University groups and small materials firms keep asking us for a bench furnace cheap enough to give one to each project. I'd like us to make a split tube furnace with a quartz process tube, for annealing, oxidising and sintering small samples in argon, nitrogen, oxygen or rough vacuum. Samples sit in boats up to 30 mm wide and 70 mm long, are held at up to 1000 °C for hours, and should see no more than ±5 °C along the boat. Heating up may take two hours. Plan on 300 a year at a price of about €2,400, so parts and labour have to stay under €1,000.

It stands on a lab bench under a shelf 650 mm up, and must open there. With its fittings on it gets 1,050 mm of bench length. Two people carry it, so 28 kg at most. It runs from a normal 220 V, 10 A socket, and there's no cooling water. The labs stock quartz tube of 50 mm outside diameter with a 3 mm wall and cut it to length. Their pump hoses are KF25, vacuum gauges KF16, gas lines 6.35 mm tube and exhaust hoses 6 mm bore. They pump to 0.1 mbar and flow gas at up to 0.15 bar over the room.

It runs overnight with nobody there, so one failed component mustn't let it overheat, and opening it must cut the heat. Design to IEC 61010. Keep the outside under 70 °C. Opening should take one hand and under 50 N. People will push the opened furnace backward with 100 N, and lean on its ends with 150 N, say 300 mm from the middle. We're a small lab-equipment maker with our own machine shop, sheet-metal corner, fitters and electrician, and the usual suppliers for casting, moulding, forming, ceramics, glass, rubber and electronics.

# The design

## Hot in the middle, cool at both ends

The sample needs 1000 °C for hours, while the rubber seals at the tube's ends must stay under about 150 °C without water. I rate the hot zone for 1100 °C steady and 1200 °C peaks, so that a 1000 °C programme doesn't run at the limit of coils, insulation or type K thermocouples.

Water-cooled flanges would allow a shorter tube, but the labs have no water. I use length instead. The heated cavity is 250 mm long and the tube 600 mm, which puts the inner seals about 150 mm or more beyond the cavity. Two loose fibre plugs, 40 mm across and 50 mm long, lie in the tube at the cavity's ends and block the radiation that would otherwise shine down the bore. Gas passes over them through π/4 × (44² − 40²) = 264 mm².

## Controls under the tube

A control box beside the hot zone, as wide as the 201 mm control window, would bring the furnace with its fittings to about 1,130 mm against the 1,050 allowed. So the electrics go underneath, below a deck with a bright aluminium heat shield. The cabinet is 350 mm wide and 285 mm deep, with the tube's axis 236 mm over the bench.

The upper half rides in a lid hinged at the rear. It opens to 94°, past balance, and rests on two padded stops. The handle's highest point in the swing is about 583 mm over the bench.

With all four feet under the cabinet, the front ones would lift at just under 30 N of the 100 N push on the opened lid. Two folded legs, screwed to the side walls, therefore carry the rear feet 220 mm further back. From the shut lid's handle to the legs' ends, the furnace then takes about 543 mm of bench depth, 63 mm more than handle and open lid need anyway.

## 1,500 W from a plain socket

Silicon carbide rods would stand the heat, but they need a transformer, and the cost aim rules that out. FeCrAl wire can run straight from 220 V. Eight coils of 1.2 mm wire in series, each of 88 turns of 35.3 mm, give 24.8 m. At 1.45 Ω·mm²/m that is about 32 Ω, so 1,500 W and 6.8 A. The surface load is about 1.6 W/cm².

Each half has four coils. With only two, the same wire at the same coil diameter would need a pitch of 1.25 mm, and its turns would all but touch.

Hot wire sags, and in the lid it would lie on the lips of its slots. Each coil therefore hangs on a 6 mm alumina rod inside a 14 mm channel, 0.8 mm clear of the fibre all round while the lid is shut. The rod is cemented at one end and has 5 mm to grow at the other.

## Light insulation in two equal halves

Insulating brick would do, but it weighs two to three times as much, and half of it would sit in a lid opened by one hand. I take alumina fibre board of the 1500 °C class. A block vacuum-formed round its coils would need a mould and would be scrapped with its first broken coil. Blocks milled from board need no mould, and a broken coil can still be drawn out once the cemented end blocks are broken off.

A tongue on one side of each block and a recess on the other let the same heater block serve base and lid, turned over. Each half sits in a 1 mm stainless tray hung from ledges, with air all round. A fan blows up past the lower tray, through slotted strips and out of the lid's top. Its own thermostat keeps it running after switch-off until the hot zone has cooled.

## Keeping hands off the quartz

Valves and flanges hung on the tube alone would put every hand on a valve into the glass. Instead, a folded arm on each side carries a support and a saddle, and the gland is bolted to the saddle. With 150 N near the arm's tip, 135 mm from the wall, its root sees 20 N·m, or about 9 MPa.

Each gland has two O-rings of 5 mm cord, squeezed between 45° cones. The right-angled seat is 9.6 mm wide on the tube and holds a circle of 4.0 mm, so the cord is squeezed by 20%. A metal stop sets this, whatever the torque on the screws.

The left end is a 63.5 mm sanitary clamp ferrule with the tube's full 44 mm bore. A bolted cap would mean three screws for every sample; the clamp has one thumb nut.

## When something fails at night

A solid state relay tends to fail closed, so it can't be the only switch. A contactor breaks both sides of the heater. Lid switch, stop button and trip relay lie in series with its coil. The trip board has its own thermocouple and opens at about 1235 °C, or if that couple breaks. It latches until the selector is turned off. The lid switch is forced open by its tongue.

## Making 300 a year

Press tools don't pay at this volume. Cabinet, lid, trays, arms and legs are laser cut and folded, which asks for one thickness per piece and corner reliefs. Cabinet and lid are then welded and powder coated. The glands' metal parts and the ports are turned from 304 stainless, with welds only where a pipe or stem joins. Links and leads are bent from 2 mm FeCrAl wire. Tube, clamps, valves, gauge, controller, switches, fan, hinges and latch are bought.

## Order of assembly

Weld and coat cabinet and lid, screw legs and feet to the base, then wire the panel while the base is empty. Weld the coils in pairs to their short links and slide them into the block; add long link, leads, rods, end blocks and backing board, and lower all into the tray. Fit the upper hot zone in the lid, hang the lid, then fit the lower one. The remaining electrics are built on a drawer that goes in from behind. Arms, supports and the tube with its glands come last.

## Check against the brief

**Size and supply.** Length is met at about 932 mm of 1,050 with the pump clamp's wing nut at its widest, and height at 583 mm of 650. Mass is about 22.7 kg of 28 by estimate, to be weighed. The socket is met at about 7 A of 10. The 50 mm tube and all four gas and vacuum connections fit as asked at nominal size; the tube's tolerance has to be asked of the labs, since the end cushions' bore is 50.6 mm. Boats 30 mm wide pass the 44 mm bore.

**Heat.** Holding 1000 °C, ±5 °C along the boat and two hours to heat up are to be tested; I estimate about 115 mm of tube within ±5 °C. The 70 °C limit and the seals' 150 °C are also to be tested. Estimates for the handle run from 45 to 67 °C, and the walls beside the tube depend on the plugs: at 1100 °C I estimate 61 °C with them and 87 °C without.

**Gas and safety.** 0.1 mbar and 0.15 bar need a leak test. Argon and nitrogen attack nothing here; for oxygen, gauge, tee and fittings must be ordered cleaned, as the valves are, and the gas parts we make ourselves must be degreased. By the circuit, a failed relay, controller or thermocouple doesn't let the furnace run past about 1235 °C, and opening the lid cuts the heat. A stopped fan trips nothing, so that case is to be tested, and a contactor stuck closed would leave the heat on and the bare coils live with the lid open, so for that fault the need is missed. A second one in series must break both sides as well, and a stuck one must block the next start; the drawer needs room for it. IEC 61010 is to be tested.

**Hands.** Opening takes about 30 N with an estimated 6.7 kg lid, to be measured; one hand frees the latch, then lifts. For 150 N on the ends, the arm's 9 MPa is far below the 140 MPa where DC01 can yield, but its end plate at the screws has to be worked out; the wall behind it is to be tested, and so are support and saddle, since a hand may land on the gland. Sideways the furnace doesn't tip: 150 N × 0.138 m = 21 N·m against 223 N × 0.162 m = 36 N·m. The 100 N push is met for stability by estimate: without their own weight, the legs add 216 N × 0.22 m ÷ 0.55 m = 86 N to the 29 N, so the front feet lift at about 115 N. The weighing must confirm it. A lid that is let fall can strike harder than a push, so it must be lowered on to its stops by hand. That blow has yet to be worked out; if stops or hinges can't take it, the lid needs a damper. The stops carry the full push at about 60 MPa of the same 140; the hinges, the wall behind the stops and the side walls at the legs are to be tested.

**Cost.** Not costed; parts and labour have to be added up against the €1,000 before release. Mains-voltage coils, one heater block for both halves, folded sheet and bought fittings serve it.

**Weak spots.** There is no relief valve, so a filled tube must never be heated with both valves shut. The outlet pipe must get one ahead of its valve, tight under vacuum; its setting, above 0.15 bar, has to be worked out. The plugs are loose, and a fast backfill shifts them. That can take the walls past 70 °C, so rods must tie the left one to the inlet body, where it is unhooked for each loading, and the right one to the outlet body. What holds them inside these bodies, clear of boat and gas, has to be worked out. The fan's thermostat stays live with the selector off, so the mains plug comes out before service.

**Not yet in the model.** All three hold up release:
- second contactor
- relief valve
- plug rods

design.py (build123d, millimetres) builds the pieces and their assembly, and ends with product, the parts list, where each made piece names the folder of its shop programs. Its other words: bodies: what moves as one, the first standing still; joins: how the copies of a body hold; joints: a tree, each at 0 in the pose drawn; stops: copies that meet at the end of a range; order: each copy with the way it comes from, and how far; show: about six seconds of the product at work; yearly: how many are made in a year; spec: the ratings, loads, sizes and flows of such a product; drives: what moves each axis; tools: tool points with their payload; harnesses: wires and cables with their ends, holds and runs, cut to length. Part 1 of 5:

FILE: design.py
"""Split tube furnace, 1200 C, one zone, with a quartz tube of 50 x 600 and vacuum flanges."""

import math

from build123d import *


def at(point, way=(0, 0, 1), x=None):
    """A place whose z axis points along way."""
    return Plane(point, x_dir=x or ((0, 1, 0) if way[0] else (1, 0, 0)), z_dir=way).location


def polar(radius, angle):
    return radius * math.cos(math.radians(angle)), radius * math.sin(math.radians(angle))


SIDES = (-1, 1)
UP, DOWN, LEFT, RIGHT, FRONT, REAR = (0, 0, 1), (0, 0, -1), (-1, 0, 0), (1, 0, 0), (0, -1, 0), (0, 1, 0)
ABOVE, BELOW = (Align.CENTER, Align.CENTER, Align.MIN), (Align.CENTER, Align.CENTER, Align.MAX)
OVER = Rot(180, 0, 0)

# ---------------------------------------------------------------- sizes

# Fasteners, by thread
M3, M4, M5 = (3, 0.5), (4, 0.7), (5, 0.8)
CLEAR = {3: 3.4, 4: 4.5, 5: 5.5}
PAN_HEAD = {3: (5.6, 2.4), 4: (8, 3.1), 5: (9.5, 3.7)}  # across, high
NUT = {3: (5.5, 2.4), 4: (7, 3.2), 5: (8, 4.7)}  # across flats, high
WASHER = {3: (3.2, 7, 0.5), 4: (4.3, 9, 0.8), 5: (5.3, 10, 1)}  # bore, across, thick
LARGE_WASHER = {4: (12, 4.3, 1), 5: (15, 5.3, 1)}  # ISO 7093: across, bore, thick
LOCK_CROWN = (6.6, 5.6, 5)  # ISO 10511 M4: across its foot, across its top, height of the nut
TOOTHED_D, TOOTHED_T, TOOTHED_TEETH = 8, 0.5, 8  # DIN 6797 A 4.3
WAVE_WASHER = (9, 4.3, 0.5)  # DIN 137 M4, pressed flat
CLINCH = {4: (5.4, 7.9), 5: (6.4, 8.7)}  # shank, body
STANDOFF = {3: 4.2, 4: 7.1}
STANDOFF_H = 8
STUD_HOLE = {3: 3, 4: 4}  # for clinch studs
LOOSE_HOLE = 5  # for M4 and ST4.2, where folded or fired pieces stray
WELD_STUD, WELD_FLANGE = (4, 20), (5.5, 1)  # ISO 13918 PT

# Housing; every bend has an inside radius of one thickness
WIDTH, DEPTH, BASE_H, LID_H = 350, 285, 220, 125
SHEET, THIN = 1.5, 1
FOOT_D, FOOT_H, FOOT_IN = 25, 15, 13
LEG_REACH, LEG_H, LEG_IN, LEG_FRONT, LEG_SCREW_Y = 220, 60, 21, 15, (30, 120)  # the rear feet stand so far behind the cabinet that a push on the open lid doesn't tip it
PROUD = 1  # the fibre stands this far over each rim; its faces are rubbed down at fitting until they meet
AXIS_Z = FOOT_H + BASE_H + PROUD
RIM, NOTCH_R = 13.5, 50
BACK_W = 314  # welded in between the wrapper's returns
RELIEF, MITRE_GAP = 3.5, 0.3  # at the folded corners
TOP_FLANGE, TOP_COVER_IN, TOP_COVER_R, TOP_SCREW_X, TOP_SCREW_IN = 18, 4, 3, (-140, 0, 140), 11
TOP_VENT_Y, TOP_VENT_PITCH, TOP_VENT_ROWS = 90, 11, 3
INSIDE_W, INSIDE_D = WIDTH - 2 * SHEET, DEPTH - 2 * SHEET
PAN_H = 12  # flanges of floor and deck
DECK_Z, DECK_W = 112, 336
RIB_W, RIB_D, RIB_L, RIB_R, RIB_PLAY = 30, 10, 107, 2, 1  # box section behind the arms, the lid stops and where the lid meets them
DECK_SLOT, DECK_PITCH, DECK_ROW_Y = (32, 7), 16, 112  # air rises through a row under each vent strip
FRONT_SLOTS, REAR_SLOTS = (40, 14), (108, 5)  # x and count of a row
SHIELD_W, SHIELD_D, SHIELD_R, SHIELD_SCREW_X, SHIELD_SCREW_Y = 310, 190, 6, 135, 65
HATCH_W, HATCH_H, HATCH_Z = 270, 93, 65  # open down to the floor, for the drawer of electrics
HATCH_SCREW_X, HATCH_SCREW_Y = 145, 32
REAR_COVER_W, REAR_COVER_H, CORNER_R = 306, 100, 4
GUARD_SLOTS, GUARD_SLOT_W, GUARD_PITCH, GUARD_IN = 9, 5, 8, 2  # the fan's finger guard

# Lid
LID_OPEN = 94
HINGE_OFF, HINGE_X, HINGE_L, KNUCKLE_D = 7, 106, 41, 7
HINGE_LEAF, HINGE_T, HINGE_PITCH, HINGE_PIN_D = 23, 4, 24, 3.5
HINGE_Y = DEPTH / 2 + HINGE_OFF
SCREW_LINE = 16  # screws of hinges, latch and keeper, from the parting
STOP_X, STOP_W = 150, 27
STOP_L, STOP_H, STOP_TIP = 55, 22, 10
BUFFER_D, BUFFER_H, BUFFER_Y = 20, 10, 42
STOP_Z = AXIS_Z + HINGE_OFF - (BUFFER_Y - HINGE_OFF + BUFFER_D / 4) * math.tan(math.radians(LID_OPEN - 90)) - BUFFER_H
HANDLE_L, HANDLE_H, HANDLE_LEG, HANDLE_OPENING, HANDLE_T, HANDLE_Z = 126, 38, 21, 25, 14, 102
HANDLE_SHOULDER, HANDLE_CORNER = (26, 30), 1.5
GRIP_D, GRIP_Y, GRIP_BLEND = 11, -4.5, 3
HANDLE_TAP = (12, 15)  # tapped, drilled
LATCH_W, LATCH_TAIL, LATCH_L, LATCH_PIVOT, LATCH_NOSE, LATCH_PITCH = 21, 29, 46, 8, 6.5, 10
LATCH_WAIST, LATCH_RISE = 10, 3  # from its waist on, the lever flares and rises
LATCH_Z, KEEPER_Z = 8, 9  # lever's pivot and keeper's hook, from the parting
BAIL_WIRE, BAIL_BACK, BAIL_H, LATCH_SWING = 2, 7, 7, 90
KEEPER_W, KEEPER_L, KEEPER_TAIL, HOOK_W = 19, 12, 17, 9.5
KEEPER_SET = 3  # slots in which the latch's pull is set
GLAND_D, GLAND_L, GLAND_BORE, GLAND_IN, GLAND_NUT = 20, 27, 11, 9, (26, 5)
GLAND_HOLE, CONDUIT_D = 20.5, 19.2
LID_GLAND_Z, BASE_GLAND_X, BASE_GLAND_Z = 58, 110, 142

# Hot zone; each half is drawn below its parting face, with the tube's axis as x
BLOCK_L, FACE_W, END_T = 250, 180, 30
BLOCK_W, BLOCK_H, BACKING_T = 192, 80, 10  # wider than its face: the vent strips bear on the shoulders
FIBRE_L = BLOCK_L + 2 * END_T
CAVITY_R, THROAT_R = 40, 27
TONGUE_W, TONGUE_H, TONGUE_RAMP, TONGUE_DRAFT, TONGUE_PLAY = 25, 8, 11, 2, 0.5
ROW_ANGLES = (-57, -30, 30, 57)
ROW_R, CHANNEL_D = 51, 14
SLOT_L, SLOT_W, SLOT_R = 220, 8, 2
SLOT_ANGLES = (-45, -30, 30, 45)  # the outer slots lean so that a cutter passes the tongue
COIL_WIRE, COIL_D, COIL_PITCH, COIL_TURNS = 1.2, 11.2, 2.5, 88  # eight in series: 24.8 m, 32.2 ohm, 1500 W cold and 1450 W hot at 220 V
COIL_L, COIL_BORE = COIL_PITCH * COIL_TURNS, COIL_D - COIL_WIRE
CARRIER_D, CARRIER_L, CARRIER_SEAT = 6, 285, 20  # each coil hangs on an alumina rod, clear of the slot's lips; one end of the rod is set, the other is free to grow
CARRIER_RISE = (COIL_BORE - CARRIER_D) / 2  # with the lid shut, each rod lies plumb over its channel's axis, and its coil hangs 0.8 clear of the fibre all round
ROD_D, ROD_BEND, ROD_LAP = 2, 4, 8  # links and leads, lapped inside the coils' ends, beside the alumina rods
ROD_OFF = (COIL_BORE - ROD_D) / 2
ROD_X = BLOCK_L / 2 + 3
ROD_LEG = ROD_X - COIL_L / 2 + ROD_LAP
INNER_ROW, OUTER_ROW = [Vector(0, *polar(ROW_R, angle - 90)) for angle in ROW_ANGLES[2:]]
INNER_LAP, OUTER_LAP = INNER_ROW + (0, ROD_OFF, 0), OUTER_ROW - (0, ROD_OFF, 0)
LONG_SPAN, SHORT_SPAN, SHORT_TILT = 2 * (INNER_ROW.Y - ROD_OFF), (OUTER_LAP - INNER_LAP).length, (OUTER_LAP - INNER_LAP).get_angle(Vector(REAR))
LEAD_SKEW = 1.5  # each lead veers off its coil's line, to pass the alumina rod
LEAD_Z, LEAD_Y = -OUTER_LAP.Z, OUTER_LAP.Y - polar(ROD_LEG - ROD_LAP, LEAD_SKEW)[1]
POCKET_R, POCKET_T, LEAD_GROOVE = (42, 56), 6, 6  # in the end blocks
TRAY_Z = BLOCK_H + BACKING_T + THIN  # outside of the tray's floor
TRAY_END_H = 35
STRIP_L, STRIP_W, STRIP_Y, STRIP_Z = 314, 37, 110, 3.5
STRIP_SCREW_X, SHOULDER_Z = (-101.5, 0, 101.5), STRIP_Z + THIN
VENT_L, VENT_W, VENT_PITCH, VENT_COUNT, VENT_ROWS = 30.5, 4, 42.5, 7, 22
TAB_W, TAB_END = 16, 116
LEDGE_L, LEDGE_H, LEDGE_Z, FINGER_W, FINGER_END = 260, 25, STRIP_Z + 2 * THIN, 16, 103
BAR_L, BAR_W, BAR_T, BAR_R, BAR_STUD_Y = 102, 30, 5, 4, 18
BUSH_D, BUSH_H, BUSH_BORE, BUSH_WELL, BUSH_HOLE = 11, 6, 3.5, 6.5, 12  # the well hides the head of the clamp's screw
CHEEK = (14, 3, 5)  # each lead clamp stands between two
LEAD_CLAMP, LEAD_OFF, LEAD_HOLE, LEAD_SCREW_L = (30, 10, 10), 7, 2.2, 8
LEAD_TAPS, LUG_T = ((8.05, 9.1), (8, 9.5)), 0.8  # tapped and drilled, for the set screw and for the lug's screw
LEAD_L = TRAY_Z + BAR_T + LEAD_CLAMP[2] - LEAD_Z
PROBE_D, PROBE_TIP_D, PROBE_KNEE, PROBE_L, PROBE_ANGLE = 10, 9, 36.5, 35, 30
PROBE_WIRE, PROBE_PAIR, PROBE_BEND, PROBE_BEADS = 2.5, 5, 4, (2, 15, 34)
PROBE_WELD = (3.5, 2)  # the junction: wide, thick
PROBE_HEAD_D, PROBE_HEAD_T, PROBE_SOCKET, PROBE_SCREW_X, PROBE_STUD_Y = 40, 6, 3, 9, 14
PROBE_BORE, PROBE_BLOCK, PROBE_RIB, PROBE_SET_L = 2.6, (13, 9, 7), 0.8, 4
PROBE_SPACER = (6, 3.2, 5)  # two stand each head off the hottest spot of its tray
PROBE_HEAD_Z = TRAY_Z + PROBE_SPACER[2]
COLLAR_W, COLLAR_H, COLLAR_T = 124, 61, 21
COLLAR_SCREW, COLLAR_HOLE, COLLAR_SPACER_BORE = 48, 8, 5
SWITCH, SWITCH_Y, SWITCH_Z = (30, 70, 28), -118, 7  # the lid's interlock: wide, long, deep; its middle, and its top under the parting
SWITCH_HEAD, SWITCH_PITCH, SWITCH_SCREW_Y, SWITCH_SLOT = 24, 20, 33, (20, 22, 3.5)
ACTUATOR_W, ACTUATOR_T, ACTUATOR_OUT, ACTUATOR_STUDS = 16, 2, 25, (20, 36)
THERMOSTAT_X, THERMOSTAT_Z = -125, 68  # the fan's thermostat, at a corner of the tray that stays under 120 C
THERMOSTAT_CAP, THERMOSTAT_CAP_H, THERMOSTAT_BODY, THERMOSTAT_BODY_H = 17, 4.5, 15, 11
THERMOSTAT_TOP, THERMOSTAT_TAB, THERMOSTAT_TAB_T, THERMOSTAT_POLES = 20, 6.3, 0.8, 12
THERMOSTAT_LONG, THERMOSTAT_PITCH, THERMOSTAT_HOLE, THERMOSTAT_EAR_H = 32, 24, 3.4, 0.7
THERMOSTAT_SPACER = (5, 3.2, 2)  # lets the nuts turn clear of the bracket's ring
HOOD_W, HOOD_H, HOOD_DEEP, HOOD_TAIL, HOOD_PITCH = 26, 38, 30, 16, 12  # roofs the thermostat's live tabs against what drops through the vent strip

# Controls and electrics
WINDOW_W, WINDOW_H, WINDOW_Z, WINDOW_DEEP = 201, 71, 72.5, 13
PANEL_T = SHEET + THIN
CONTROLLER, CONTROLLER_FRONT, KEY_PITCH, KEY_Y = 48, 8, 10, -16.5
DISPLAY_W, DISPLAY_Y, DISPLAY_T = 42, (-10, 21), 0.6
CONTROLLER_CUT, CONTROLLER_BODY, CONTROLLER_DEEP, CONTROLLER_PITCH, CONTROLLER_ROWS = 45, 44.4, 84, 6.2, 6
BARREL_D, BEZEL_D, BEZEL_H, BUTTON_D, BUTTON_TRAVEL = 16, 18, 6, 15, 2.5
BARREL_L, PANEL_NUT, SWITCH_DEEP, TAB_PITCH = 14, (19, 4), 26, 8
BUTTON_X, BUTTON_PITCH, BUTTON_Z, LAMP_Z = -37.5, 33.5, 52, 84
PLATE_W, PLATE_FRONT, PLATE_Y, SKID_H = 260, -85, 10, 8  # plate and rear cover are one drawer, which slides on the floor
PLATE_REAR, PLATE_Z = DEPTH / 2 - PLATE_Y, FOOT_H + SHEET + SKID_H
PLATE_TAB_X, PLATE_TAB_W, PLATE_TAB_H, PLATE_TAB_PITCH, PLATE_TAB_Z = 15, 80, 20, 60, 12
POST_H, POST_IN, POST_SLOT, POST_MOUTH = 10, 14, 8, 3  # the plate's front edge slides under the washers of two posts
SINK_W, SINK_L, SINK_H, SINK_TOP, SINK_FOOT, SINK_FOOT_T = 50, 80, 34, 8, 11, 3
SINK_GAPS, SINK_GAP, SINK_PITCH, SINK_SCREW_Y, SINK_TAP = 4, 9, 12, 25, (8.2, 9.5)
RELAY_L, RELAY_W, RELAY_H, RELAY_BASE, RELAY_PITCH = 60, 45, 23, 3, 47.6
RELAY_POLES, RELAY_DECK = 25.4, 14
RAIL_L, RAIL_SCREW_IN, CONTACTOR_W, TERMINAL_W, END_STOP_W = 130, 8, 45, 5.2, 8
TERMINALS, EARTH_TERMINALS = 8, 2
LIVE_BRIDGE, NEUTRAL_BRIDGE, BRIDGE_PIN, CAGE = (1, 2), (4, 5, 6), (3, 2, 21), (4, 8, 8)
CONTACTOR, TERMINAL, END_STOP = (58, 62.5, 30, 48), (47.7, 47.5, 33.4, 37), (44, 33, 20, 22)  # across, high, nose, shoulder
POLES, ENTRY = 5, 12  # wires enter this far under the shoulder
BOARD_L, BOARD_W, BOARD_T, BOARD_R, BOARD_SCREW_IN = 116, 74, 1.6, 2, 4.5
FUSE_PEG_D = 2.7
FAN_S, FAN_T, FAN_PITCH, FAN_BORE, FAN_HUB = 80, 38, 71.5, 76, 45
INLET_CUT, INLET_PITCH, INLET_T = (27.5, 32), 40, 3
INLET_PINS, INLET_DEEP = [(-7, 3), (7, 3), (0, 7)], 24
GROMMET_HOLE, GROMMET_BORE, GROMMET_FLANGE, GROMMET_LIP = 20, 15, 25, 23
TIE_SLOT, TIE_PITCH = (6, 2.5), 7.5  # two slots with a bridge between them
CLIP_BORE, TWIN_CLIP_BORE, CLIP_WALL, CLIP_W, CLIP_OFF, CLIP_T = 4, 7, 1.5, 10, 10, 1
EARTH_Z = SHEET + TOOTHED_T + NUT[4][1]

# Arms and supports
ARM_L, ARM_W, ARM_Z, ARM_ROOT_H, ARM_ROOT_L, ARM_TIP_H = 140, 70, 151, 55, 43, 15
ARM_SLOT, ARM_SLOT_Y = (230, 306), 17
ARM_SCREW_Y, ARM_SCREW_Z = 24, (20, 46)
SUPPORT_T, SUPPORT_W, SUPPORT_H = 3, 62, 37
SUPPORT_HEEL, SUPPORT_HOLES = -50, (-29, -1)  # from the sleeve's inner face
SADDLE_W, SADDLE_Z, SADDLE_SCREW_Y, SADDLE_SCREW_Z, SADDLE_LIFT = 56, (162, 214), 19, 172, 4
SADDLE_R, SUPPORT_SCALLOP = 2, 108

# Tube and glands; a gland's z runs outward from its sleeve's inner face
TUBE_D, TUBE_WALL, TUBE_L = 50, 3, 600
INLET_X, OUTLET_X = 268, 277
TUBE_IN = (TUBE_L - INLET_X - OUTLET_X) / 2
PLUG_D, PLUG_L = 40, 50  # one lies in the tube at each throat, and the gas passes over it
PLUG_MOUTH, PLUG_EYE_D, PLUG_EYE_IN = (10, 18), 6, 10  # a hook goes in at the mouth and catches in the cross hole
SLEEVE_D, SLEEVE_L = 66, 29
TUBE_BORE, SEAL_BORE = 51.5, 60.5  # quick coupling for a 50 tube; with the screws slack, the rings lie free in the bore
RING_BORE, RING_CORD, RING_Z = 49, 5, (6, 21)
RING_SEAT, WEDGE_D = 9.6, 59  # drawn up, two cones make a right-angled seat, so wide on the tube, that squeezes each ring by 20%
CUSHION_D, CUSHION_BORE, CUSHION_T, CUSHION_H = 53.5, 50.6, 1.5, 4
FLANGE_T, FLANGE_GAP = 5, 2
FLANGE_STOP_IN = 7  # a raised face, so much smaller than the bolt circle, stops the body on the sleeve
INLET_FLANGE, OUTLET_FLANGE = (99, 87), (92, 80)  # across, bolt circle
WEDGE_GAP = (RING_SEAT + TUBE_D - WEDGE_D) / 2
SLEEVE_LIP, SPIGOT_Z, SPACER_L = RING_Z[0] - WEDGE_GAP, RING_Z[1] + WEDGE_GAP, RING_Z[1] - RING_Z[0] - 2 * WEDGE_GAP
SUPPORT_FACE = SLEEVE_L - FLANGE_T + SUPPORT_T
BODY_Z = SLEEVE_L + FLANGE_GAP
BODY_FACE = BODY_Z + FLANGE_T
PLAY = 0.2
FERRULE_D, FERRULE_NECK, FERRULE_RIM, FERRULE_TAPER, BEAD_D, BEAD_R, GASKET_T = 77.5, 63.5, 2.85, 20, 70.5, 1.5, 1.6  # ISO 2852, size 63.5
FERRULE_X, CAP_T, GASKET_FREE = 331, 6.5, 2
KF_RIM, KF_TAPER, KF_RECESS, KF_WEB, KF_CORD = 3, 15, 2.5, 3.9, 5  # ISO 2861
KF25, KF16 = (40, 26.2, 28, 24), (30, 17.2, 20, 16)  # rim, recess, tube, bore
PIPE_D, PIPE_BORE, PIPE_SOCKET = KF25[2], KF25[3], 2.5
PUMP_PORT_X, PUMP_PORT_L = 432, 12
GAUGE_PORT_X, GAUGE_PORT_H = 368, 40
CLAMP_BOLT, CLAMP_PITCH, CLAMP_PIN, CLAMP_LUG, CLAMP_GAP, CLAMP_EYE = 5, 0.8, 3, 11, 2, 6
CLAMP_KNUCKLE, CLAMP_TONGUE, CLAMP_BLEND, CLAMP_RIVET = 10, 6, 8, (5, 0.8)
CLAMP_BOLT_L, CLAMP_NUT_L, NUT_LOOSE, BOLT_SWING = 32, 17, 1080, 80
JAW_SWING = {"Door": 80, "Pump": 80, "Port": 60}  # the last opens as far once it is turned away from the outlet flange
CLAMP_OFF, DOOR_OFF = 45, 60  # for loading, the open clamp is drawn clear of the rims and the door taken off
NUT_OFF = 360 * (CLAMP_BOLT_L - CLAMP_EYE - CLAMP_LUG) / CLAMP_PITCH
DOOR_CLAMP = (89, 17, 67, FERRULE_D, FERRULE_RIM + GASKET_T / 2, FERRULE_TAPER)  # across, wide, bore, rim, half groove, taper
PUMP_CLAMP = (54, 16, 32, KF25[0], KF_RIM + KF_WEB / 2, KF_TAPER)
GAUGE_CLAMP = (45, 16, 23, KF16[0], KF_RIM + KF_WEB / 2, KF_TAPER)
NUT_TURNS = (0, 120, 110)  # as each clamp's nut stands when tight

# Gas fittings
R18, G14 = (9.73, 0.907), (13.16, 1.337)  # ISO 7 taper and ISO 228 parallel pipe threads: major diameter, pitch
MALE_L, PORT_TAP, GAS_BORE, PIPE_TAPER = 8, (7.5, 9), 5, 1 / 16
PIPE_GAUGE_L = 4  # ISO 7-1 R1/8: so far from its tip the thread has its nominal size, and goes in by hand
PIPE_GAP = 2  # a spanner makes it up on PTFE tape by 1.5 to 2.5 turns more, until tee or valve faces its way, about so far short of the hexagon
FITTING_AF, STEM_D, STEM_HEX, WELD_PLAY = 14, 12, (5, 10), 0.1
STEM_BORE, STEM_POINT = 8, 140
TEE_X, SQUARE = 393.5, 20
NIPPLE_HEX = 4.5
SOCKET_AF, SOCKET_H = 17, 12
SOCKET_TAP, SOCKET_SPIGOT, SOCKET_BORE = (8, 10.2), (10, 2), 5.5
GAUGE_D, GAUGE_BACK, GAUGE_FRONT, GAUGE_C, GAUGE_NECK = 59, 15, 15, 45, 5
GAUGE_IN, GAUGE_PIP, GAUGE_SEAL = 6, (5, 2), (9.5, 5.2, 1.5)  # EN 837-1, G1/4 B
GAUGE_NOSE = SOCKET_TAP[1] - GAUGE_SEAL[2]
DIAL_SWEEP, VACUUM_SWEEP = 270, 108  # -1 to 1.5 bar
GAUGE_ZERO = DIAL_SWEEP / 2 - VACUUM_SWEEP
DIAL_Z = GAUGE_FRONT - 6
VALVE_L, VALVE_BOSS_D, VALVE_END = 22, 16, 15  # the tee has the same outside
SEAT_D, SEAT_Z, SEAT_DEEP, PASSAGE_D, PASSAGE_Z = 3, -0.5, 5, 2.5, (-2.9, 0.9)
BONNET_THREAD, PACKING_THREAD, NEEDLE_THREAD, UNION_THREAD = (10, 1), (14, 1), (6, 0.75), (11.11, 1.27)  # the last is 7/16-20
BONNET_Z, BONNET_AF = (3.5, 17, 27), 17  # foot, top of the hexagon, top
BONNET_TAP, BONNET_SEAL = 8, (14, 10, 1)
NEEDLE_TIP, NEEDLE_D, NEEDLE_STEM, NEEDLE_CONE, VALVE_OPEN = 1.5, 4.5, 5.95, 20, 1080
PACKING_D, PACKING_Z, BACK_STOP_T = 10, (19.5, 24.5), 1.5
PACKING_NUT_Z, PACKING_NUT_T = (21, 33), 3
NEEDLE_COLLAR, COLLAR_ROOM = (7.8, 1.5), (8.2, 12.5)  # the room's bore and floor
NEEDLE_COLLAR_Z = PACKING_Z[0] - BACK_STOP_T - VALVE_OPEN / 360 * NEEDLE_THREAD[1] - NEEDLE_COLLAR[1]
VALVE_BAR_D, VALVE_BAR_L, VALVE_BAR_Z = 11.5, 54, 50
BAR_GROOVE, BAR_GROOVE_IN = 0.5, 5
NEEDLE_FLAT, NEEDLE_IN = 2.5, 4
UNION_HEX, UNION_L, UNION_NUT_Z, UNION_NUT_L, UNION_NUT_AF = 8, 25, 17, 15, 16
UNION_NUT_HEX, UNION_NUT_CROWN = 12, 10
LINE_BORE, LINE_IN, UNION_NOSE, UNION_NUT_TAP = 6.5, 9, 1, (9, 11)
UNION_MOUTH, UNION_CONE_L = 8.9, 3
OLIVE_BORE, OLIVE_D, OLIVE_NOSE, OLIVE_Z = 6.4, 9.5, 7.3, (-2, 0.75, 3)  # the union's ferrule: nose, end of the cone, back
DROP_X, OUTLET_VALVE_Z = 393, 153
BARB_HEX, BARB_L, BARB_D, BARB_ROOT, BARB_LAND, BARB_TEETH = 13, 20, 8, 6.5, 1, 4
BARB_BORE = 4
BARB_PITCH = BARB_L / (BARB_TEETH + 1)
BARB_CRESTS = [BARB_HEX + BARB_LAND + (k + 1) * BARB_PITCH for k in range(BARB_TEETH)]

# ---------------------------------------------------------------- places

LOWER = Pos(0, 0, AXIS_Z)
LID = LOWER * Pos(0, HINGE_Y, 0) * Rot(-LID_OPEN, 0, 0) * Pos(0, -HINGE_Y, 0) * Rot(0, 180, 0)
UPPER = LID * Rot(0, 0, 180)  # the upper hot zone is the lower one turned over, so each tongue meets a recess
SHELLS, ZONES = (LOWER, LID), (LOWER, UPPER)
BOTH_WAYS = (Rot(0, 0, 180), Rot(0, 0, 0))  # left and right, or front and rear

# on either shell
COLLAR = at((WIDTH / 2, 0, 0), RIGHT)
COLLAR_HOLES = [Pos(s * COLLAR_SCREW, -COLLAR_SCREW) for s in SIDES]
COLLARS = [way * COLLAR for way in BOTH_WAYS]
HINGES = [Pos(s * HINGE_X, HINGE_Y, 0) for s in SIDES]
LEAF_HOLES = [at((s * HINGE_PITCH / 2, -HINGE_OFF, -SCREW_LINE), REAR) for s in SIDES]
HINGE_HOLES = [hinge * hole for hinge in HINGES for hole in LEAF_HOLES]
LATCH_HOLES = [at((s * LATCH_PITCH / 2, -DEPTH / 2, -SCREW_LINE), FRONT) for s in SIDES]
STRIP_HOLES = [Pos(x, STRIP_Y, -STRIP_Z) for x in STRIP_SCREW_X]
HANGER_HOLES = [way * hole for way in BOTH_WAYS for hole in STRIP_HOLES]
STOP_RIBS = [Pos(s * STOP_X, (INSIDE_D - RIB_D) / 2, -PROUD - 2 * SHEET - RIB_L) for s in SIDES]

# on either hot zone
ROWS = [Rot(angle, 0, 0) * Pos(0, 0, -ROW_R) for angle in ROW_ANGLES]
SLOTS = [row * Rot(slot - angle, 0, 0) for row, angle, slot in zip(ROWS, ROW_ANGLES, SLOT_ANGLES)]
LID_SEATS, BASE_SEATS = [[Pos(0, s * CARRIER_RISE) * Pos(*polar(ROW_R, angle - 90)) for angle in ROW_ANGLES] for s in SIDES]
CARRIERS = [zone * at((-BLOCK_L / 2 - CARRIER_SEAT, 0, 0), RIGHT) * seat for zone, seats in zip(ZONES, (BASE_SEATS, LID_SEATS)) for seat in seats]
END_BLOCKS = [way * at((BLOCK_L / 2, 0, 0), RIGHT) for way in BOTH_WAYS]
SHORT_LINKS = [Pos(ROD_X, s * INNER_LAP.Y, INNER_LAP.Z) * Rot(s * SHORT_TILT, 0, 0) * Pos(0, s * SHORT_SPAN / 2) for s in SIDES]
LONG_LINK = BOTH_WAYS[0] * Pos(ROD_X, 0, INNER_ROW.Z)
LEADS = [Pos(-ROD_X, s * LEAD_Y, -LEAD_Z) * Rot(0, 0, s * LEAD_SKEW) for s in SIDES]
TERMINAL_BAR = at((LEAD_OFF - ROD_X, 0, -TRAY_Z), DOWN)
BAR_BUSHES = [Pos(0, s * LEAD_Y) for s in SIDES]
BAR_HOLES = [Pos(0, s * BAR_STUD_Y) for s in SIDES]
LEAD_SEAT = Pos(-LEAD_OFF, 0)
LEAD_CLAMPS = [TERMINAL_BAR * bush * Pos(0, 0, BAR_T) for bush in BAR_BUSHES]
LEAD_CLAMP_ENDS = [at((s * LEAD_CLAMP[0] / 2, 0, LEAD_CLAMP[2] / 2), (s, 0, 0)) for s in SIDES]
LEAD_SCREW = LEAD_SEAT * at((-ROD_D / 2 - LEAD_SCREW_L, 0, LEAD_CLAMP[2] / 2), LEFT)
PROBE_SEAT, PROBE_HEAD = at((0, 0, -TRAY_Z), DOWN), at((0, 0, -PROBE_HEAD_Z), DOWN)
PROBE_HEAD_HOLES = [Pos(0, s * PROBE_STUD_Y) for s in SIDES]
PROBE_TERMINALS = [PROBE_HEAD * way * Pos(0, 0, PROBE_HEAD_T) for way in BOTH_WAYS]
PROBE_GRIP = at((PROBE_PAIR / 2, 0, PROBE_BLOCK[2] - M3[0]), REAR)
PROBE_LEG = Pos(0, 0, -PROBE_KNEE) * Rot(90 - PROBE_ANGLE, 0, 0)
THERMOSTAT = at((THERMOSTAT_X, -BLOCK_W / 2 - THIN, -THERMOSTAT_Z), FRONT, UP)
THERMOSTAT_HOLES = [Pos(s * THERMOSTAT_PITCH / 2, 0) for s in SIDES]
THERMOSTAT_TABS = THERMOSTAT * Rot(0, 0, 90)  # turned in its bracket, so that the wires leave downward
HOOD = THERMOSTAT * at((0, 0, HOOD_DEEP), DOWN, FRONT)
HOOD_HOLES = [at((s * HOOD_PITCH / 2, (HOOD_PITCH - HOOD_H) / 2 - HOOD_TAIL, HOOD_DEEP), DOWN) for s in SIDES]
CLIP_STUDS = [at((x, y, -TRAY_Z), DOWN) for x, y in ((-74, 0), (CLIP_OFF, -65))]  # for the power wire and the thermocouple's cable
REAR_CLIP_STUDS = [at((-44, -s * 76, -TRAY_Z), DOWN, (0, s, 0)) for s in SIDES]  # for the power wires from the conduit, in the base and in the lid

# on the lid
HANDLE = at((0, -DEPTH / 2, -HANDLE_Z), FRONT)
HANDLE_HOLES = [Pos(s * (HANDLE_L - HANDLE_LEG) / 2, 0) for s in SIDES]
LATCH = LID * at((0, -DEPTH / 2, -LATCH_Z), FRONT, UP)
LATCH_TAPS = [Pos(LATCH_Z - SCREW_LINE, s * LATCH_PITCH / 2) for s in SIDES]
BAIL = LATCH * Pos(-BAIL_BACK, 0, BAIL_H)
TOP_COVER = at((0, 0, -PROUD - LID_H), DOWN)
TOP_COVER_HOLES = [Pos(x, s * (DEPTH / 2 - TOP_SCREW_IN)) for x in TOP_SCREW_X for s in SIDES]
LID_GLAND = at((0, DEPTH / 2, -LID_GLAND_Z), REAR)
LID_EARTH = at((-45, DEPTH / 2, -100), FRONT)
ACTUATOR_WALL, ACTUATOR_OFF = LID * at((INSIDE_W / 2, SWITCH_Y, 0), LEFT, FRONT), (SWITCH[2] - ACTUATOR_T) / 2
ACTUATOR_HOLES = [Pos(0, -z) for z in ACTUATOR_STUDS]

# on the base
KEEPER = LOWER * at((0, -DEPTH / 2, -KEEPER_Z), FRONT, DOWN)
LID_SWITCH = LOWER * at((-INSIDE_W / 2, SWITCH_Y, -SWITCH_Z), RIGHT)
SWITCH_HOLES = [Pos(s * SWITCH_PITCH / 2, -SWITCH_SCREW_Y) for s in SIDES]
FRONT_FEET = [Pos(s * (WIDTH / 2 - FOOT_IN), FOOT_IN - DEPTH / 2) for s in SIDES]
REAR_FEET = [Pos(s * (WIDTH / 2 - FOOT_IN), DEPTH / 2 + LEG_REACH - FOOT_IN) for s in SIDES]
FEET = FRONT_FEET + REAR_FEET
FLOOR, DECK = Pos(0, 0, FOOT_H), Pos(0, 0, DECK_Z)
BASE_EARTH, BASE_BOND = Pos(148, 70), Pos(148, 112)  # beside the drawer
SHIELD_HOLES = [Pos(sx * SHIELD_SCREW_X, sy * SHIELD_SCREW_Y) for sx in SIDES for sy in SIDES]
GROMMETS = [Pos(-25, DECK_ROW_Y), Pos(25, DECK_ROW_Y), Pos(-120, -DECK_ROW_Y), Pos(-150, -DECK_ROW_Y)]  # heater feed, lid, trip thermocouple, switches
ALONG_X, ALONG_Y = Rot(0, 0, 0), Rot(0, 0, 90)
DECK_TIES = {"earth": Pos(125, 86) * ALONG_X, "input": Pos(64, 22) * ALONG_Y, "drive": Pos(10, -22) * ALONG_X, "drive loop": Pos(-70, 70) * ALONG_X, "feed": Pos(-5, 85) * ALONG_X,
             "sensors": Pos(-82, -DECK_ROW_Y) * ALONG_X, "sensor loop": Pos(-130, 15) * ALONG_Y, "switches": Pos(-90, -86) * ALONG_X, "panel": Pos(-22, -58) * ALONG_Y,
             "panel loop": Pos(-22, 20) * ALONG_Y, "lamp loop": Pos(-114, 10) * ALONG_Y, "lamp": Pos(-75, -45) * ALONG_X, "alarm": Pos(25, -45) * ALONG_X}
PLATE_TIES = {"front": Pos(50, -25) * ALONG_Y, "side": Pos(-24, 30) * ALONG_Y, "rear": Pos(10, 76) * ALONG_X, "fan": Pos(20, 104) * ALONG_X}
STOPS = [Pos(s * STOP_X, DEPTH / 2, STOP_Z) for s in SIDES]
BUFFERS = [stop * Pos(0, BUFFER_Y) for stop in STOPS]
BASE_GLAND = at((BASE_GLAND_X, DEPTH / 2, BASE_GLAND_Z), REAR)
PANEL = at((0, WINDOW_DEEP - DEPTH / 2, WINDOW_Z), FRONT)
SELECTOR, STOP_BUTTON, START_BUTTON = [Pos(BUTTON_X + k * BUTTON_PITCH, BUTTON_Z - WINDOW_Z) for k in (-1, 0, 1)]
LAMP, INSTRUMENT = Pos(BUTTON_X, LAMP_Z - WINDOW_Z), Pos(59, -2)
KEYS = [Pos(KEY_PITCH * (k - 1.5), KEY_Y, CONTROLLER_FRONT) for k in range(4)]
BARRELS = [SELECTOR, STOP_BUTTON, START_BUTTON, LAMP]
HATCH = at((0, DEPTH / 2, HATCH_Z), REAR, LEFT)
HATCH_HOLES = [Pos(sx * HATCH_SCREW_X, sy * HATCH_SCREW_Y) for sx in SIDES for sy in SIDES]
FAN, MAINS_INLET, COVER_EARTH = Pos(75, 0), Pos(-100, 0), Pos(-80, -30, SHEET) * OVER
FAN_HOLES = [Pos(sx * FAN_PITCH / 2, sy * FAN_PITCH / 2) for sx in SIDES for sy in SIDES]
INLET_HOLES = [Pos(s * INLET_PITCH / 2, 0) for s in SIDES]
PLATE = Pos(0, PLATE_Y, PLATE_Z)
POSTS = [Pos(s * (PLATE_W / 2 - POST_IN), PLATE_FRONT + POST_IN) for s in SIDES]
FLOOR_POSTS = [Pos(0, PLATE_Y) * post for post in POSTS]
PLATE_TAB_HOLES = [at((PLATE_TAB_X + s * PLATE_TAB_PITCH / 2, PLATE_REAR, PLATE_TAB_Z), REAR) for s in SIDES]
SINK, RAIL, BOARD = Pos(-70, 38), Pos(50, 38), Pos(-52, -46)
SINK_HOLES = [Pos(sx * (SINK_W + SINK_FOOT) / 2, sy * SINK_SCREW_Y) for sx in SIDES for sy in SIDES]
RELAY = Pos(0, 0, SINK_H) * Rot(0, 0, -90)
RELAY_HOLES = [Pos(s * RELAY_PITCH / 2, 0) for s in SIDES]
RAIL_HOLES = [Pos(s * (RAIL_L / 2 - RAIL_SCREW_IN), 0) for s in SIDES]
ROW_L = CONTACTOR_W + TERMINALS * TERMINAL_W
ON_RAIL = PLATE * RAIL * Pos(-ROW_L / 2, 0, 2)
RAIL_TERMINALS = [ON_RAIL * Pos(CONTACTOR_W + (k + 0.5) * TERMINAL_W, 0) for k in range(TERMINALS)]
BOARD_HOLES = [Pos(sx * (BOARD_L / 2 - BOARD_SCREW_IN), sy * (BOARD_W / 2 - BOARD_SCREW_IN)) for sx in SIDES for sy in SIDES]
FUSE_PEG = Pos(19.8, 28)
EARTH_STUDS = [FLOOR * BASE_EARTH, LID * LID_EARTH, HATCH * COVER_EARTH, FLOOR * BASE_BOND]
CLIPS = dict(zip(("lower power", "lower probe", "upper power", "upper probe", "link"), [*[zone * stud for zone in ZONES for stud in CLIP_STUDS], LOWER * REAR_CLIP_STUDS[0]]))
TWIN_CLIP = UPPER * REAR_CLIP_STUDS[1]
ARM = Pos(WIDTH / 2, 0, ARM_Z)
ARM_HOLES = [at((0, s * ARM_SCREW_Y, -z), RIGHT) for z in ARM_SCREW_Z for s in SIDES]
ARM_RIBS = [Pos(s * (INSIDE_W - RIB_D) / 2, 0) * ALONG_Y for s in SIDES]
ARM_SEATS = [way * ARM * hole for way in BOTH_WAYS for hole in ARM_HOLES]
LEGS = [Pos(0, 0, FOOT_H + LEG_H / 2) * way * Pos(WIDTH / 2, 0) for way in (Rot(0, 180, 0), Rot(0, 0, 0))]  # the left leg is the right one turned over
LEG_HOLES = [at((0, y, 0), RIGHT) for y in LEG_SCREW_Y]
LEG_SEATS = [leg * hole for leg in LEGS for hole in LEG_HOLES]
SUPPORTS = [way * Pos(x, 0, ARM_Z) for way, x in zip(BOTH_WAYS, (INLET_X, OUTLET_X))]
FOOT_HOLES = [Pos(x, s * ARM_SLOT_Y) for x in SUPPORT_HOLES for s in SIDES]
SADDLE = at((SUPPORT_FACE, 0, SADDLE_SCREW_Z - ARM_Z), RIGHT)
SADDLE_HOLES, SADDLE_AXIS = [Pos(s * SADDLE_SCREW_Y, 0) for s in SIDES], Pos(0, AXIS_Z - SADDLE_SCREW_Z)

# on the tube
INLET_END, OUTLET_END = at((-INLET_X, 0, AXIS_Z), LEFT, DOWN), at((OUTLET_X, 0, AXIS_Z), RIGHT, DOWN)
TUBE_ENDS = (INLET_END, OUTLET_END)
PLUGS = [LOWER * throat * Pos(0, TUBE_WALL - (TUBE_D - PLUG_D) / 2) for throat in END_BLOCKS]
PLUG_EYE = at((PLUG_D / 2, 0, PLUG_L - PLUG_EYE_IN), RIGHT)
INLET_BOLTS, OUTLET_BOLTS = [[Pos(*polar(circle / 2, 120 * k)) for k in range(3)] for _, circle in (INLET_FLANGE, OUTLET_FLANGE)]
ANCHORS = [end * bolts[0] for end, bolts in zip(TUBE_ENDS, (INLET_BOLTS, OUTLET_BOLTS))]
DOOR = at((-FERRULE_X - GASKET_T / 2, 0, AXIS_Z), LEFT, (0, *polar(1, 57)))
CAP_X = FERRULE_X + GASKET_T
TEE = Pos(-TEE_X, 0, AXIS_Z)
GAUGE = TEE * Pos(0, 0, SQUARE / 2 + SOCKET_H)
DIAL = at((0, 0, GAUGE_C), FRONT)
INLET_VALVE = at((-TEE_X - NIPPLE_HEX - 2 * (VALVE_END + PIPE_GAP), 0, AXIS_Z), FRONT, RIGHT)  # gas flows along a valve's x
OUTLET_VALVE = at((DROP_X, 0, OUTLET_VALVE_Z), FRONT, DOWN)
VALVES = (INLET_VALVE, OUTLET_VALVE)
NEEDLES = (INLET_VALVE * Rot(0, 0, -97), OUTLET_VALVE * Rot(0, 0, 180))
VALVE_PORTS = [at((s * VALVE_END, 0, 0), (s, 0, 0)) for s in SIDES]
FITTINGS = [port * Pos(0, 0, PIPE_GAP) for port in VALVE_PORTS]
PASSAGES = [Pos(0, 0, z) * port for z, port in zip(PASSAGE_Z, VALVE_PORTS)]
UNION, BARB = INLET_VALVE * FITTINGS[0], OUTLET_VALVE * FITTINGS[1]
PIPE_X = OUTLET_X + BODY_FACE - PIPE_SOCKET
PIPE_L = PUMP_PORT_X - PUMP_PORT_L - PIPE_X
PUMP_PORT = at((PUMP_PORT_X + KF_WEB / 2, 0, AXIS_Z), RIGHT, (0, *polar(1, 190)))
GAUGE_PORT = Pos(GAUGE_PORT_X, 0, AXIS_Z + GAUGE_PORT_H + KF_WEB / 2)
KF_FACE = Pos(0, 0, KF_WEB / 2)
DOOR_GRIP, PUMP_GRIP, PORT_GRIP = DOOR, PUMP_PORT, GAUGE_PORT * Rot(0, 0, -56)
CLAMPS = {"Door": (DOOR_GRIP, DOOR_CLAMP), "Pump": (PUMP_GRIP, PUMP_CLAMP), "Port": (PORT_GRIP, GAUGE_CLAMP)}

# ---------------------------------------------------------------- features that many pieces share


def outline(plane, *points):
    with BuildSketch(plane) as sketch:
        Polygon(*points, align=None)
    return sketch.sketch


def turned(*points):
    """Half a section through z, from (diameter, z) pairs."""
    return outline(Plane.XZ, *[(d / 2, z) for d, z in points])


def folded(plane, t, *points):
    """The section of a sheet that is folded one way, from the corners of its outside."""
    outer = [Vector(p) for p in points]
    runs = [(b - a).normalized() for a, b in zip(outer, outer[1:])]
    inward = [runs[0].cross(runs[1]).normalized().cross(run) for run in (runs[0], *runs, runs[-1])]
    inner = [p + (a + b) * (t / (1 + a.dot(b))) for p, a, b in zip(outer, inward, inward[1:])]
    with BuildSketch(plane) as sketch:
        with BuildLine():
            FilletPolyline(*outer, radius=2 * t)
            FilletPolyline(*inner, radius=t)
            Line(outer[0], inner[0])
            Line(outer[-1], inner[-1])
        make_face()
    return sketch.sketch


def block(xs, ys, zs, mode=Mode.ADD):
    with Locations([tuple(sum(span) / 2 for span in (xs, ys, zs))]):
        Box(*(abs(b - a) for a, b in (xs, ys, zs)), mode=mode)


def about(size):
    return -size / 2, size / 2


def rod(d, z0, z1, mode=Mode.ADD):
    with Locations((0, 0, (z0 + z1) / 2)):
        Cylinder(d / 2, abs(z1 - z0), mode=mode)


def holes(places, d, reach=2 * SHEET):
    """Holes along each place's z, as far as reach to both sides."""
    with Locations(*places):
        Cylinder(d / 2, 2 * reach, mode=Mode.SUBTRACT)


def drill_point(d, angle):
    return d / 2 / math.tan(math.radians(angle / 2))


def drilled(places, d, deep, angle=118):
    """Blind holes along each place's -z, down to the point of a twist drill."""
    with BuildPart(mode=Mode.PRIVATE) as hole:
        revolve(turned((0, 0), (d, 0), (d, drill_point(d, angle) - deep), (0, -deep)), Axis.Z)
    with Locations(*places):
        add(hole.part, mode=Mode.SUBTRACT)


def core_hole(thread):
    """The tap drill, in its steps of 0.05."""
    return round(20 * (thread[0] - thread[1])) / 20


def tapped(places, thread, deep, bottom):
    holes(places, thread[0], deep)
    holes(places, core_hole(thread), bottom)


def tie_bridges(places):
    """A pair of slots for a cable tie; the bundle runs along each place's x."""
    with BuildSketch() as slots:
        with Locations(*places):
            with GridLocations(0, TIE_PITCH, 1, 2):
                SlotOverall(*TIE_SLOT)
    extrude(slots.sketch, SHEET, both=True, mode=Mode.SUBTRACT)


def on(frame, places):
    return [frame * place for place in places]


def hexagon(af, z0, z1):
    """A hexagon with its corners chamfered."""
    with BuildPart() as part:
        with BuildSketch(Plane.XY.offset(z0)):
            RegularPolygon(af / 2, 6, major_radius=False)
        extrude(amount=z1 - z0)
        revolve(turned((0, z0), (0.96 * af, z0), (1.2 * af, z0 + 0.07 * af), (1.2 * af, z1 - 0.07 * af), (0.96 * af, z1), (0, z1)), Axis.Z, mode=Mode.INTERSECT)
    return part.part


def ring(d, bore, h):
    with BuildPart() as part:
        with BuildSketch():
            Circle(d / 2)
            Circle(bore / 2, mode=Mode.SUBTRACT)
        extrude(amount=h)
    return part.part


def pan(w, d, t, left, right, front, rear, shut=False):
    """A tray on z = 0 with flanges of these heights; the rear one may be 0. shut: front and rear flanges run on over the corners."""
    far = d / 2 - (2 * t if rear else 0)
    with BuildPart() as part:
        extrude(folded(Plane.XZ.offset(-far), t, (-w / 2, left), (-w / 2, 0), (w / 2, 0), (w / 2, right)), far + d / 2 - 2 * t, dir=FRONT)
        extrude(folded(Plane.YZ, t, (-d / 2, front), (-d / 2, 0), (d / 2, 0), *[(d / 2, rear)] * bool(rear)), w / 2 - 2 * t, both=True)
        for s, h in zip(SIDES, (front, rear)):
            if shut and h:
                block(about(w), (s * d / 2, s * (d / 2 - t)), (2 * t, h))
    return part.part


# ---------------------------------------------------------------- housing


def shell(height, far_flange=0):
    """The four walls of base or lid below the parting, with mitred rims, tube notches and the holes that both have."""
    top, bottom = -PROUD, -PROUD - height
    edges = [(top, -1, RIM)] + [(bottom, 1, far_flange)] * bool(far_flange)
    with BuildPart() as part:
        with BuildSketch(Plane.XY.offset(top - RELIEF)):
            RectangleRounded(WIDTH, DEPTH, 2 * SHEET)
            RectangleRounded(INSIDE_W, INSIDE_D, SHEET, mode=Mode.SUBTRACT)
        extrude(amount=len(edges) * RELIEF - height)
        for z, way, wide in edges:
            for turn, length, out in ((0, WIDTH, DEPTH), (90, DEPTH, WIDTH), (180, WIDTH, DEPTH), (270, DEPTH, WIDTH)):
                with Locations(Rot(0, 0, turn) * Pos(0, out / 2, z)):
                    add(mitred_flange(length, wide, way))
        holes([at((0, 0, top), RIGHT)], 2 * (NOTCH_R + SHEET), WIDTH)
        holes([collar * hole for collar in COLLARS for hole in COLLAR_HOLES], CLINCH[4][0])
        holes(HINGE_HOLES, CLEAR[4])
    return part.part


def mitred_flange(length, wide, way):
    end = length / 2 - MITRE_GAP
    with BuildPart() as part:
        extrude(folded(Plane.YZ, SHEET, (0, way * RELIEF), (0, 0), (-wide, 0)), length / 2 - RELIEF, both=True)
        extrude(outline(Plane.XY, (-end, 0), (wide - end, -wide), (end - wide, -wide), (end, 0), (0, end)), wide, both=True, mode=Mode.INTERSECT)
    return part.part

def keeper_slots(places):
    with BuildSketch(*[Plane(place) for place in places]) as slots:
        SlotCenterToCenter(KEEPER_SET, CLEAR[3], rotation=90)
    extrude(slots.sketch, 2 * SHEET, both=True, mode=Mode.SUBTRACT)


def part_back(mode):
    """Parts the welded-in back from the wrapper."""
    block(about(BACK_W), (DEPTH / 2 - TOP_FLANGE, DEPTH), about(4 * BASE_H), mode)


def make_base_wrapper():
    with BuildPart() as part:
        with Locations(LOWER):
            add(shell(BASE_H))
        part_back(Mode.SUBTRACT)
        with Locations(PANEL):
            Box(WINDOW_W, WINDOW_H, WINDOW_DEEP, align=ABOVE, mode=Mode.SUBTRACT)
        holes(ARM_SEATS + LEG_SEATS, CLINCH[5][0])
        holes(on(LID_SWITCH, SWITCH_HOLES), CLEAR[4])
        keeper_slots(on(LOWER, LATCH_HOLES))
    return part.part


def make_base_back():
    with BuildPart() as part:
        with Locations(LOWER):
            add(shell(BASE_H))
        part_back(Mode.INTERSECT)
        with BuildSketch(Plane(HATCH * Pos(0, FOOT_H - HATCH_Z))):
            RectangleRounded(HATCH_W, 2 * HATCH_H, CORNER_R)
        extrude(amount=-SHEET, mode=Mode.SUBTRACT)
        holes(on(HATCH, HATCH_HOLES), CLINCH[4][0])
        holes([BASE_GLAND], GLAND_HOLE)
    return part.part


def make_lid_wrapper():
    with BuildPart() as part:
        add(shell(LID_H, TOP_FLANGE))
        part_back(Mode.SUBTRACT)
        holes(on(HANDLE, HANDLE_HOLES), CLEAR[5])
        holes(LATCH_HOLES, CLEAR[3])
        holes(on(TOP_COVER, TOP_COVER_HOLES), CLINCH[4][0])
    return part.part


def make_lid_back():
    with BuildPart() as part:
        add(shell(LID_H, TOP_FLANGE))
        part_back(Mode.INTERSECT)
        holes(on(TOP_COVER, TOP_COVER_HOLES), CLINCH[4][0])
        holes([LID_GLAND], GLAND_HOLE)
        holes([LID_EARTH], STUD_HOLE[4])
    return part.part


def make_notch_liner():
    with BuildPart() as part:
        revolve(turned((2 * NOTCH_R, -RIM), (2 * (NOTCH_R + SHEET), -RIM), (2 * (NOTCH_R + SHEET), 0), (2 * NOTCH_R, 0)), Axis((0, 0, 0), DOWN), 180)
    return part.part


def make_ledge():  # doubles the wall behind hinges and latch; its fingers carry the hot zone
    wall = INSIDE_D / 2
    with BuildPart() as part:
        block(about(LEDGE_L), (wall - SHEET, wall), (-LEDGE_Z - LEDGE_H, -LEDGE_Z - 3 * SHEET))
        for x in STRIP_SCREW_X:
            extrude(folded(Plane.YZ.offset(x), SHEET, (wall, -LEDGE_Z - LEDGE_H), (wall, -LEDGE_Z), (FINGER_END, -LEDGE_Z)), FINGER_W / 2, both=True)
        holes(STRIP_HOLES + HINGE_HOLES, CLINCH[4][0], LEDGE_Z)
        keeper_slots(on(BOTH_WAYS[0], LATCH_HOLES))
    return part.part


def make_wall_rib():
    with BuildPart() as part:
        with BuildSketch():
            RectangleRounded(RIB_W, RIB_D, RIB_R)
            RectangleRounded(RIB_W - 2 * SHEET, RIB_D - 2 * SHEET, RIB_R - SHEET, mode=Mode.SUBTRACT)
        extrude(amount=RIB_L)
    return part.part


def make_floor():
    with BuildPart() as part:
        add(pan(INSIDE_W, INSIDE_D, SHEET, PAN_H, PAN_H, PAN_H, 0))
        with Locations(*[(s * INSIDE_W / 2, INSIDE_D / 2) for s in SIDES]):  # clear of the wrapper's corners
            Box(4 * SHEET, 4 * SHEET, PAN_H, align=ABOVE, mode=Mode.SUBTRACT)
        holes(FRONT_FEET, CLINCH[5][0])
        holes(FLOOR_POSTS, STANDOFF[4])
        holes([BASE_EARTH, BASE_BOND], STUD_HOLE[4])
    return part.part


def make_deck():
    with BuildPart() as part:
        extrude(folded(Plane.YZ, SHEET, (-INSIDE_D / 2, PAN_H), (-INSIDE_D / 2, 0), (INSIDE_D / 2, 0), (INSIDE_D / 2, PAN_H)), DECK_W / 2, both=True)
        with BuildSketch():
            with Locations((FRONT_SLOTS[0], -DECK_ROW_Y)):
                with GridLocations(DECK_PITCH, 0, FRONT_SLOTS[1], 1):
                    SlotOverall(*DECK_SLOT, rotation=90)
            with Locations(*[(s * REAR_SLOTS[0], DECK_ROW_Y) for s in SIDES]):
                with GridLocations(DECK_PITCH, 0, REAR_SLOTS[1], 1):
                    SlotOverall(*DECK_SLOT, rotation=90)
            with Locations(*ARM_RIBS):
                Rectangle(RIB_W + 2 * RIB_PLAY, RIB_D)
        extrude(amount=SHEET, mode=Mode.SUBTRACT)
        holes(SHIELD_HOLES, STANDOFF[4])
        holes(GROMMETS, GROMMET_HOLE)
        tie_bridges(DECK_TIES.values())
    return part.part


def make_heat_shield():  # bright, between each tray and the deck or top cover
    with BuildPart() as part:
        with BuildSketch():
            RectangleRounded(SHIELD_W, SHIELD_D, SHIELD_R)
        extrude(amount=THIN)
        holes(SHIELD_HOLES, CLEAR[4])
    return part.part


def panel_holes():
    holes(BARRELS, BARREL_D + 0.3)
    with Locations(INSTRUMENT):  # DIN 43700 cut-out
        Box(CONTROLLER_CUT, CONTROLLER_CUT, 2 * PANEL_T, mode=Mode.SUBTRACT)


def make_panel_well():
    deep = WINDOW_DEEP + THIN
    with BuildPart() as part:
        add(pan(WINDOW_W + 2 * SHEET, WINDOW_H + 2 * SHEET, SHEET, deep, deep, deep, deep, shut=True))
        panel_holes()
    return part.part


def make_fascia():
    with BuildPart() as part:
        with BuildSketch():
            RectangleRounded(WINDOW_W - 2 * SHEET, WINDOW_H - 2 * SHEET, 1)
        extrude(amount=THIN)
        panel_holes()
    return part.part


def make_lid_stop():
    with BuildPart() as part:
        extrude(folded(Plane.XZ, SHEET, (-STOP_W / 2, -STOP_H), (-STOP_W / 2, 0), (STOP_W / 2, 0), (STOP_W / 2, -STOP_H)), STOP_L, dir=REAR)
        extrude(outline(Plane.YZ, (STOP_TIP, -STOP_H), (STOP_L, -STOP_H), (STOP_L, -STOP_TIP)), STOP_W, both=True, mode=Mode.SUBTRACT)
        holes([Pos(0, BUFFER_Y)], CLEAR[4])
    return part.part


def make_rear_cover():
    with BuildPart() as part:
        with BuildSketch():
            RectangleRounded(REAR_COVER_W, REAR_COVER_H, CORNER_R)
            for y in [GUARD_PITCH * (k - GUARD_SLOTS // 2) for k in range(GUARD_SLOTS)]:
                with Locations(FAN * Pos(0, y)):
                    SlotOverall(round(math.sqrt(FAN_BORE**2 - 4 * y**2)) - 2 * GUARD_IN, GUARD_SLOT_W, mode=Mode.SUBTRACT)
            with Locations(MAINS_INLET):
                RectangleRounded(*INLET_CUT, 2, mode=Mode.SUBTRACT)
        extrude(amount=SHEET)
        holes(HATCH_HOLES + on(FAN, FAN_HOLES) + on(HATCH.inverse() * PLATE, PLATE_TAB_HOLES), CLEAR[4])
        holes(on(MAINS_INLET, INLET_HOLES), CLEAR[3])
        holes([COVER_EARTH], STUD_HOLE[4])
    return part.part


def make_top_cover():
    with BuildPart() as part:
        with BuildSketch():
            RectangleRounded(WIDTH - 2 * TOP_COVER_IN, DEPTH - 2 * TOP_COVER_IN, TOP_COVER_R)
            with GridLocations(0, 2 * TOP_VENT_Y, 1, 2):
                with GridLocations(VENT_PITCH, TOP_VENT_PITCH, VENT_COUNT, TOP_VENT_ROWS):
                    SlotOverall(VENT_L, VENT_W, mode=Mode.SUBTRACT)
        extrude(amount=THIN)
        holes(TOP_COVER_HOLES, CLEAR[4])
        holes(SHIELD_HOLES, STANDOFF[4])
    return part.part
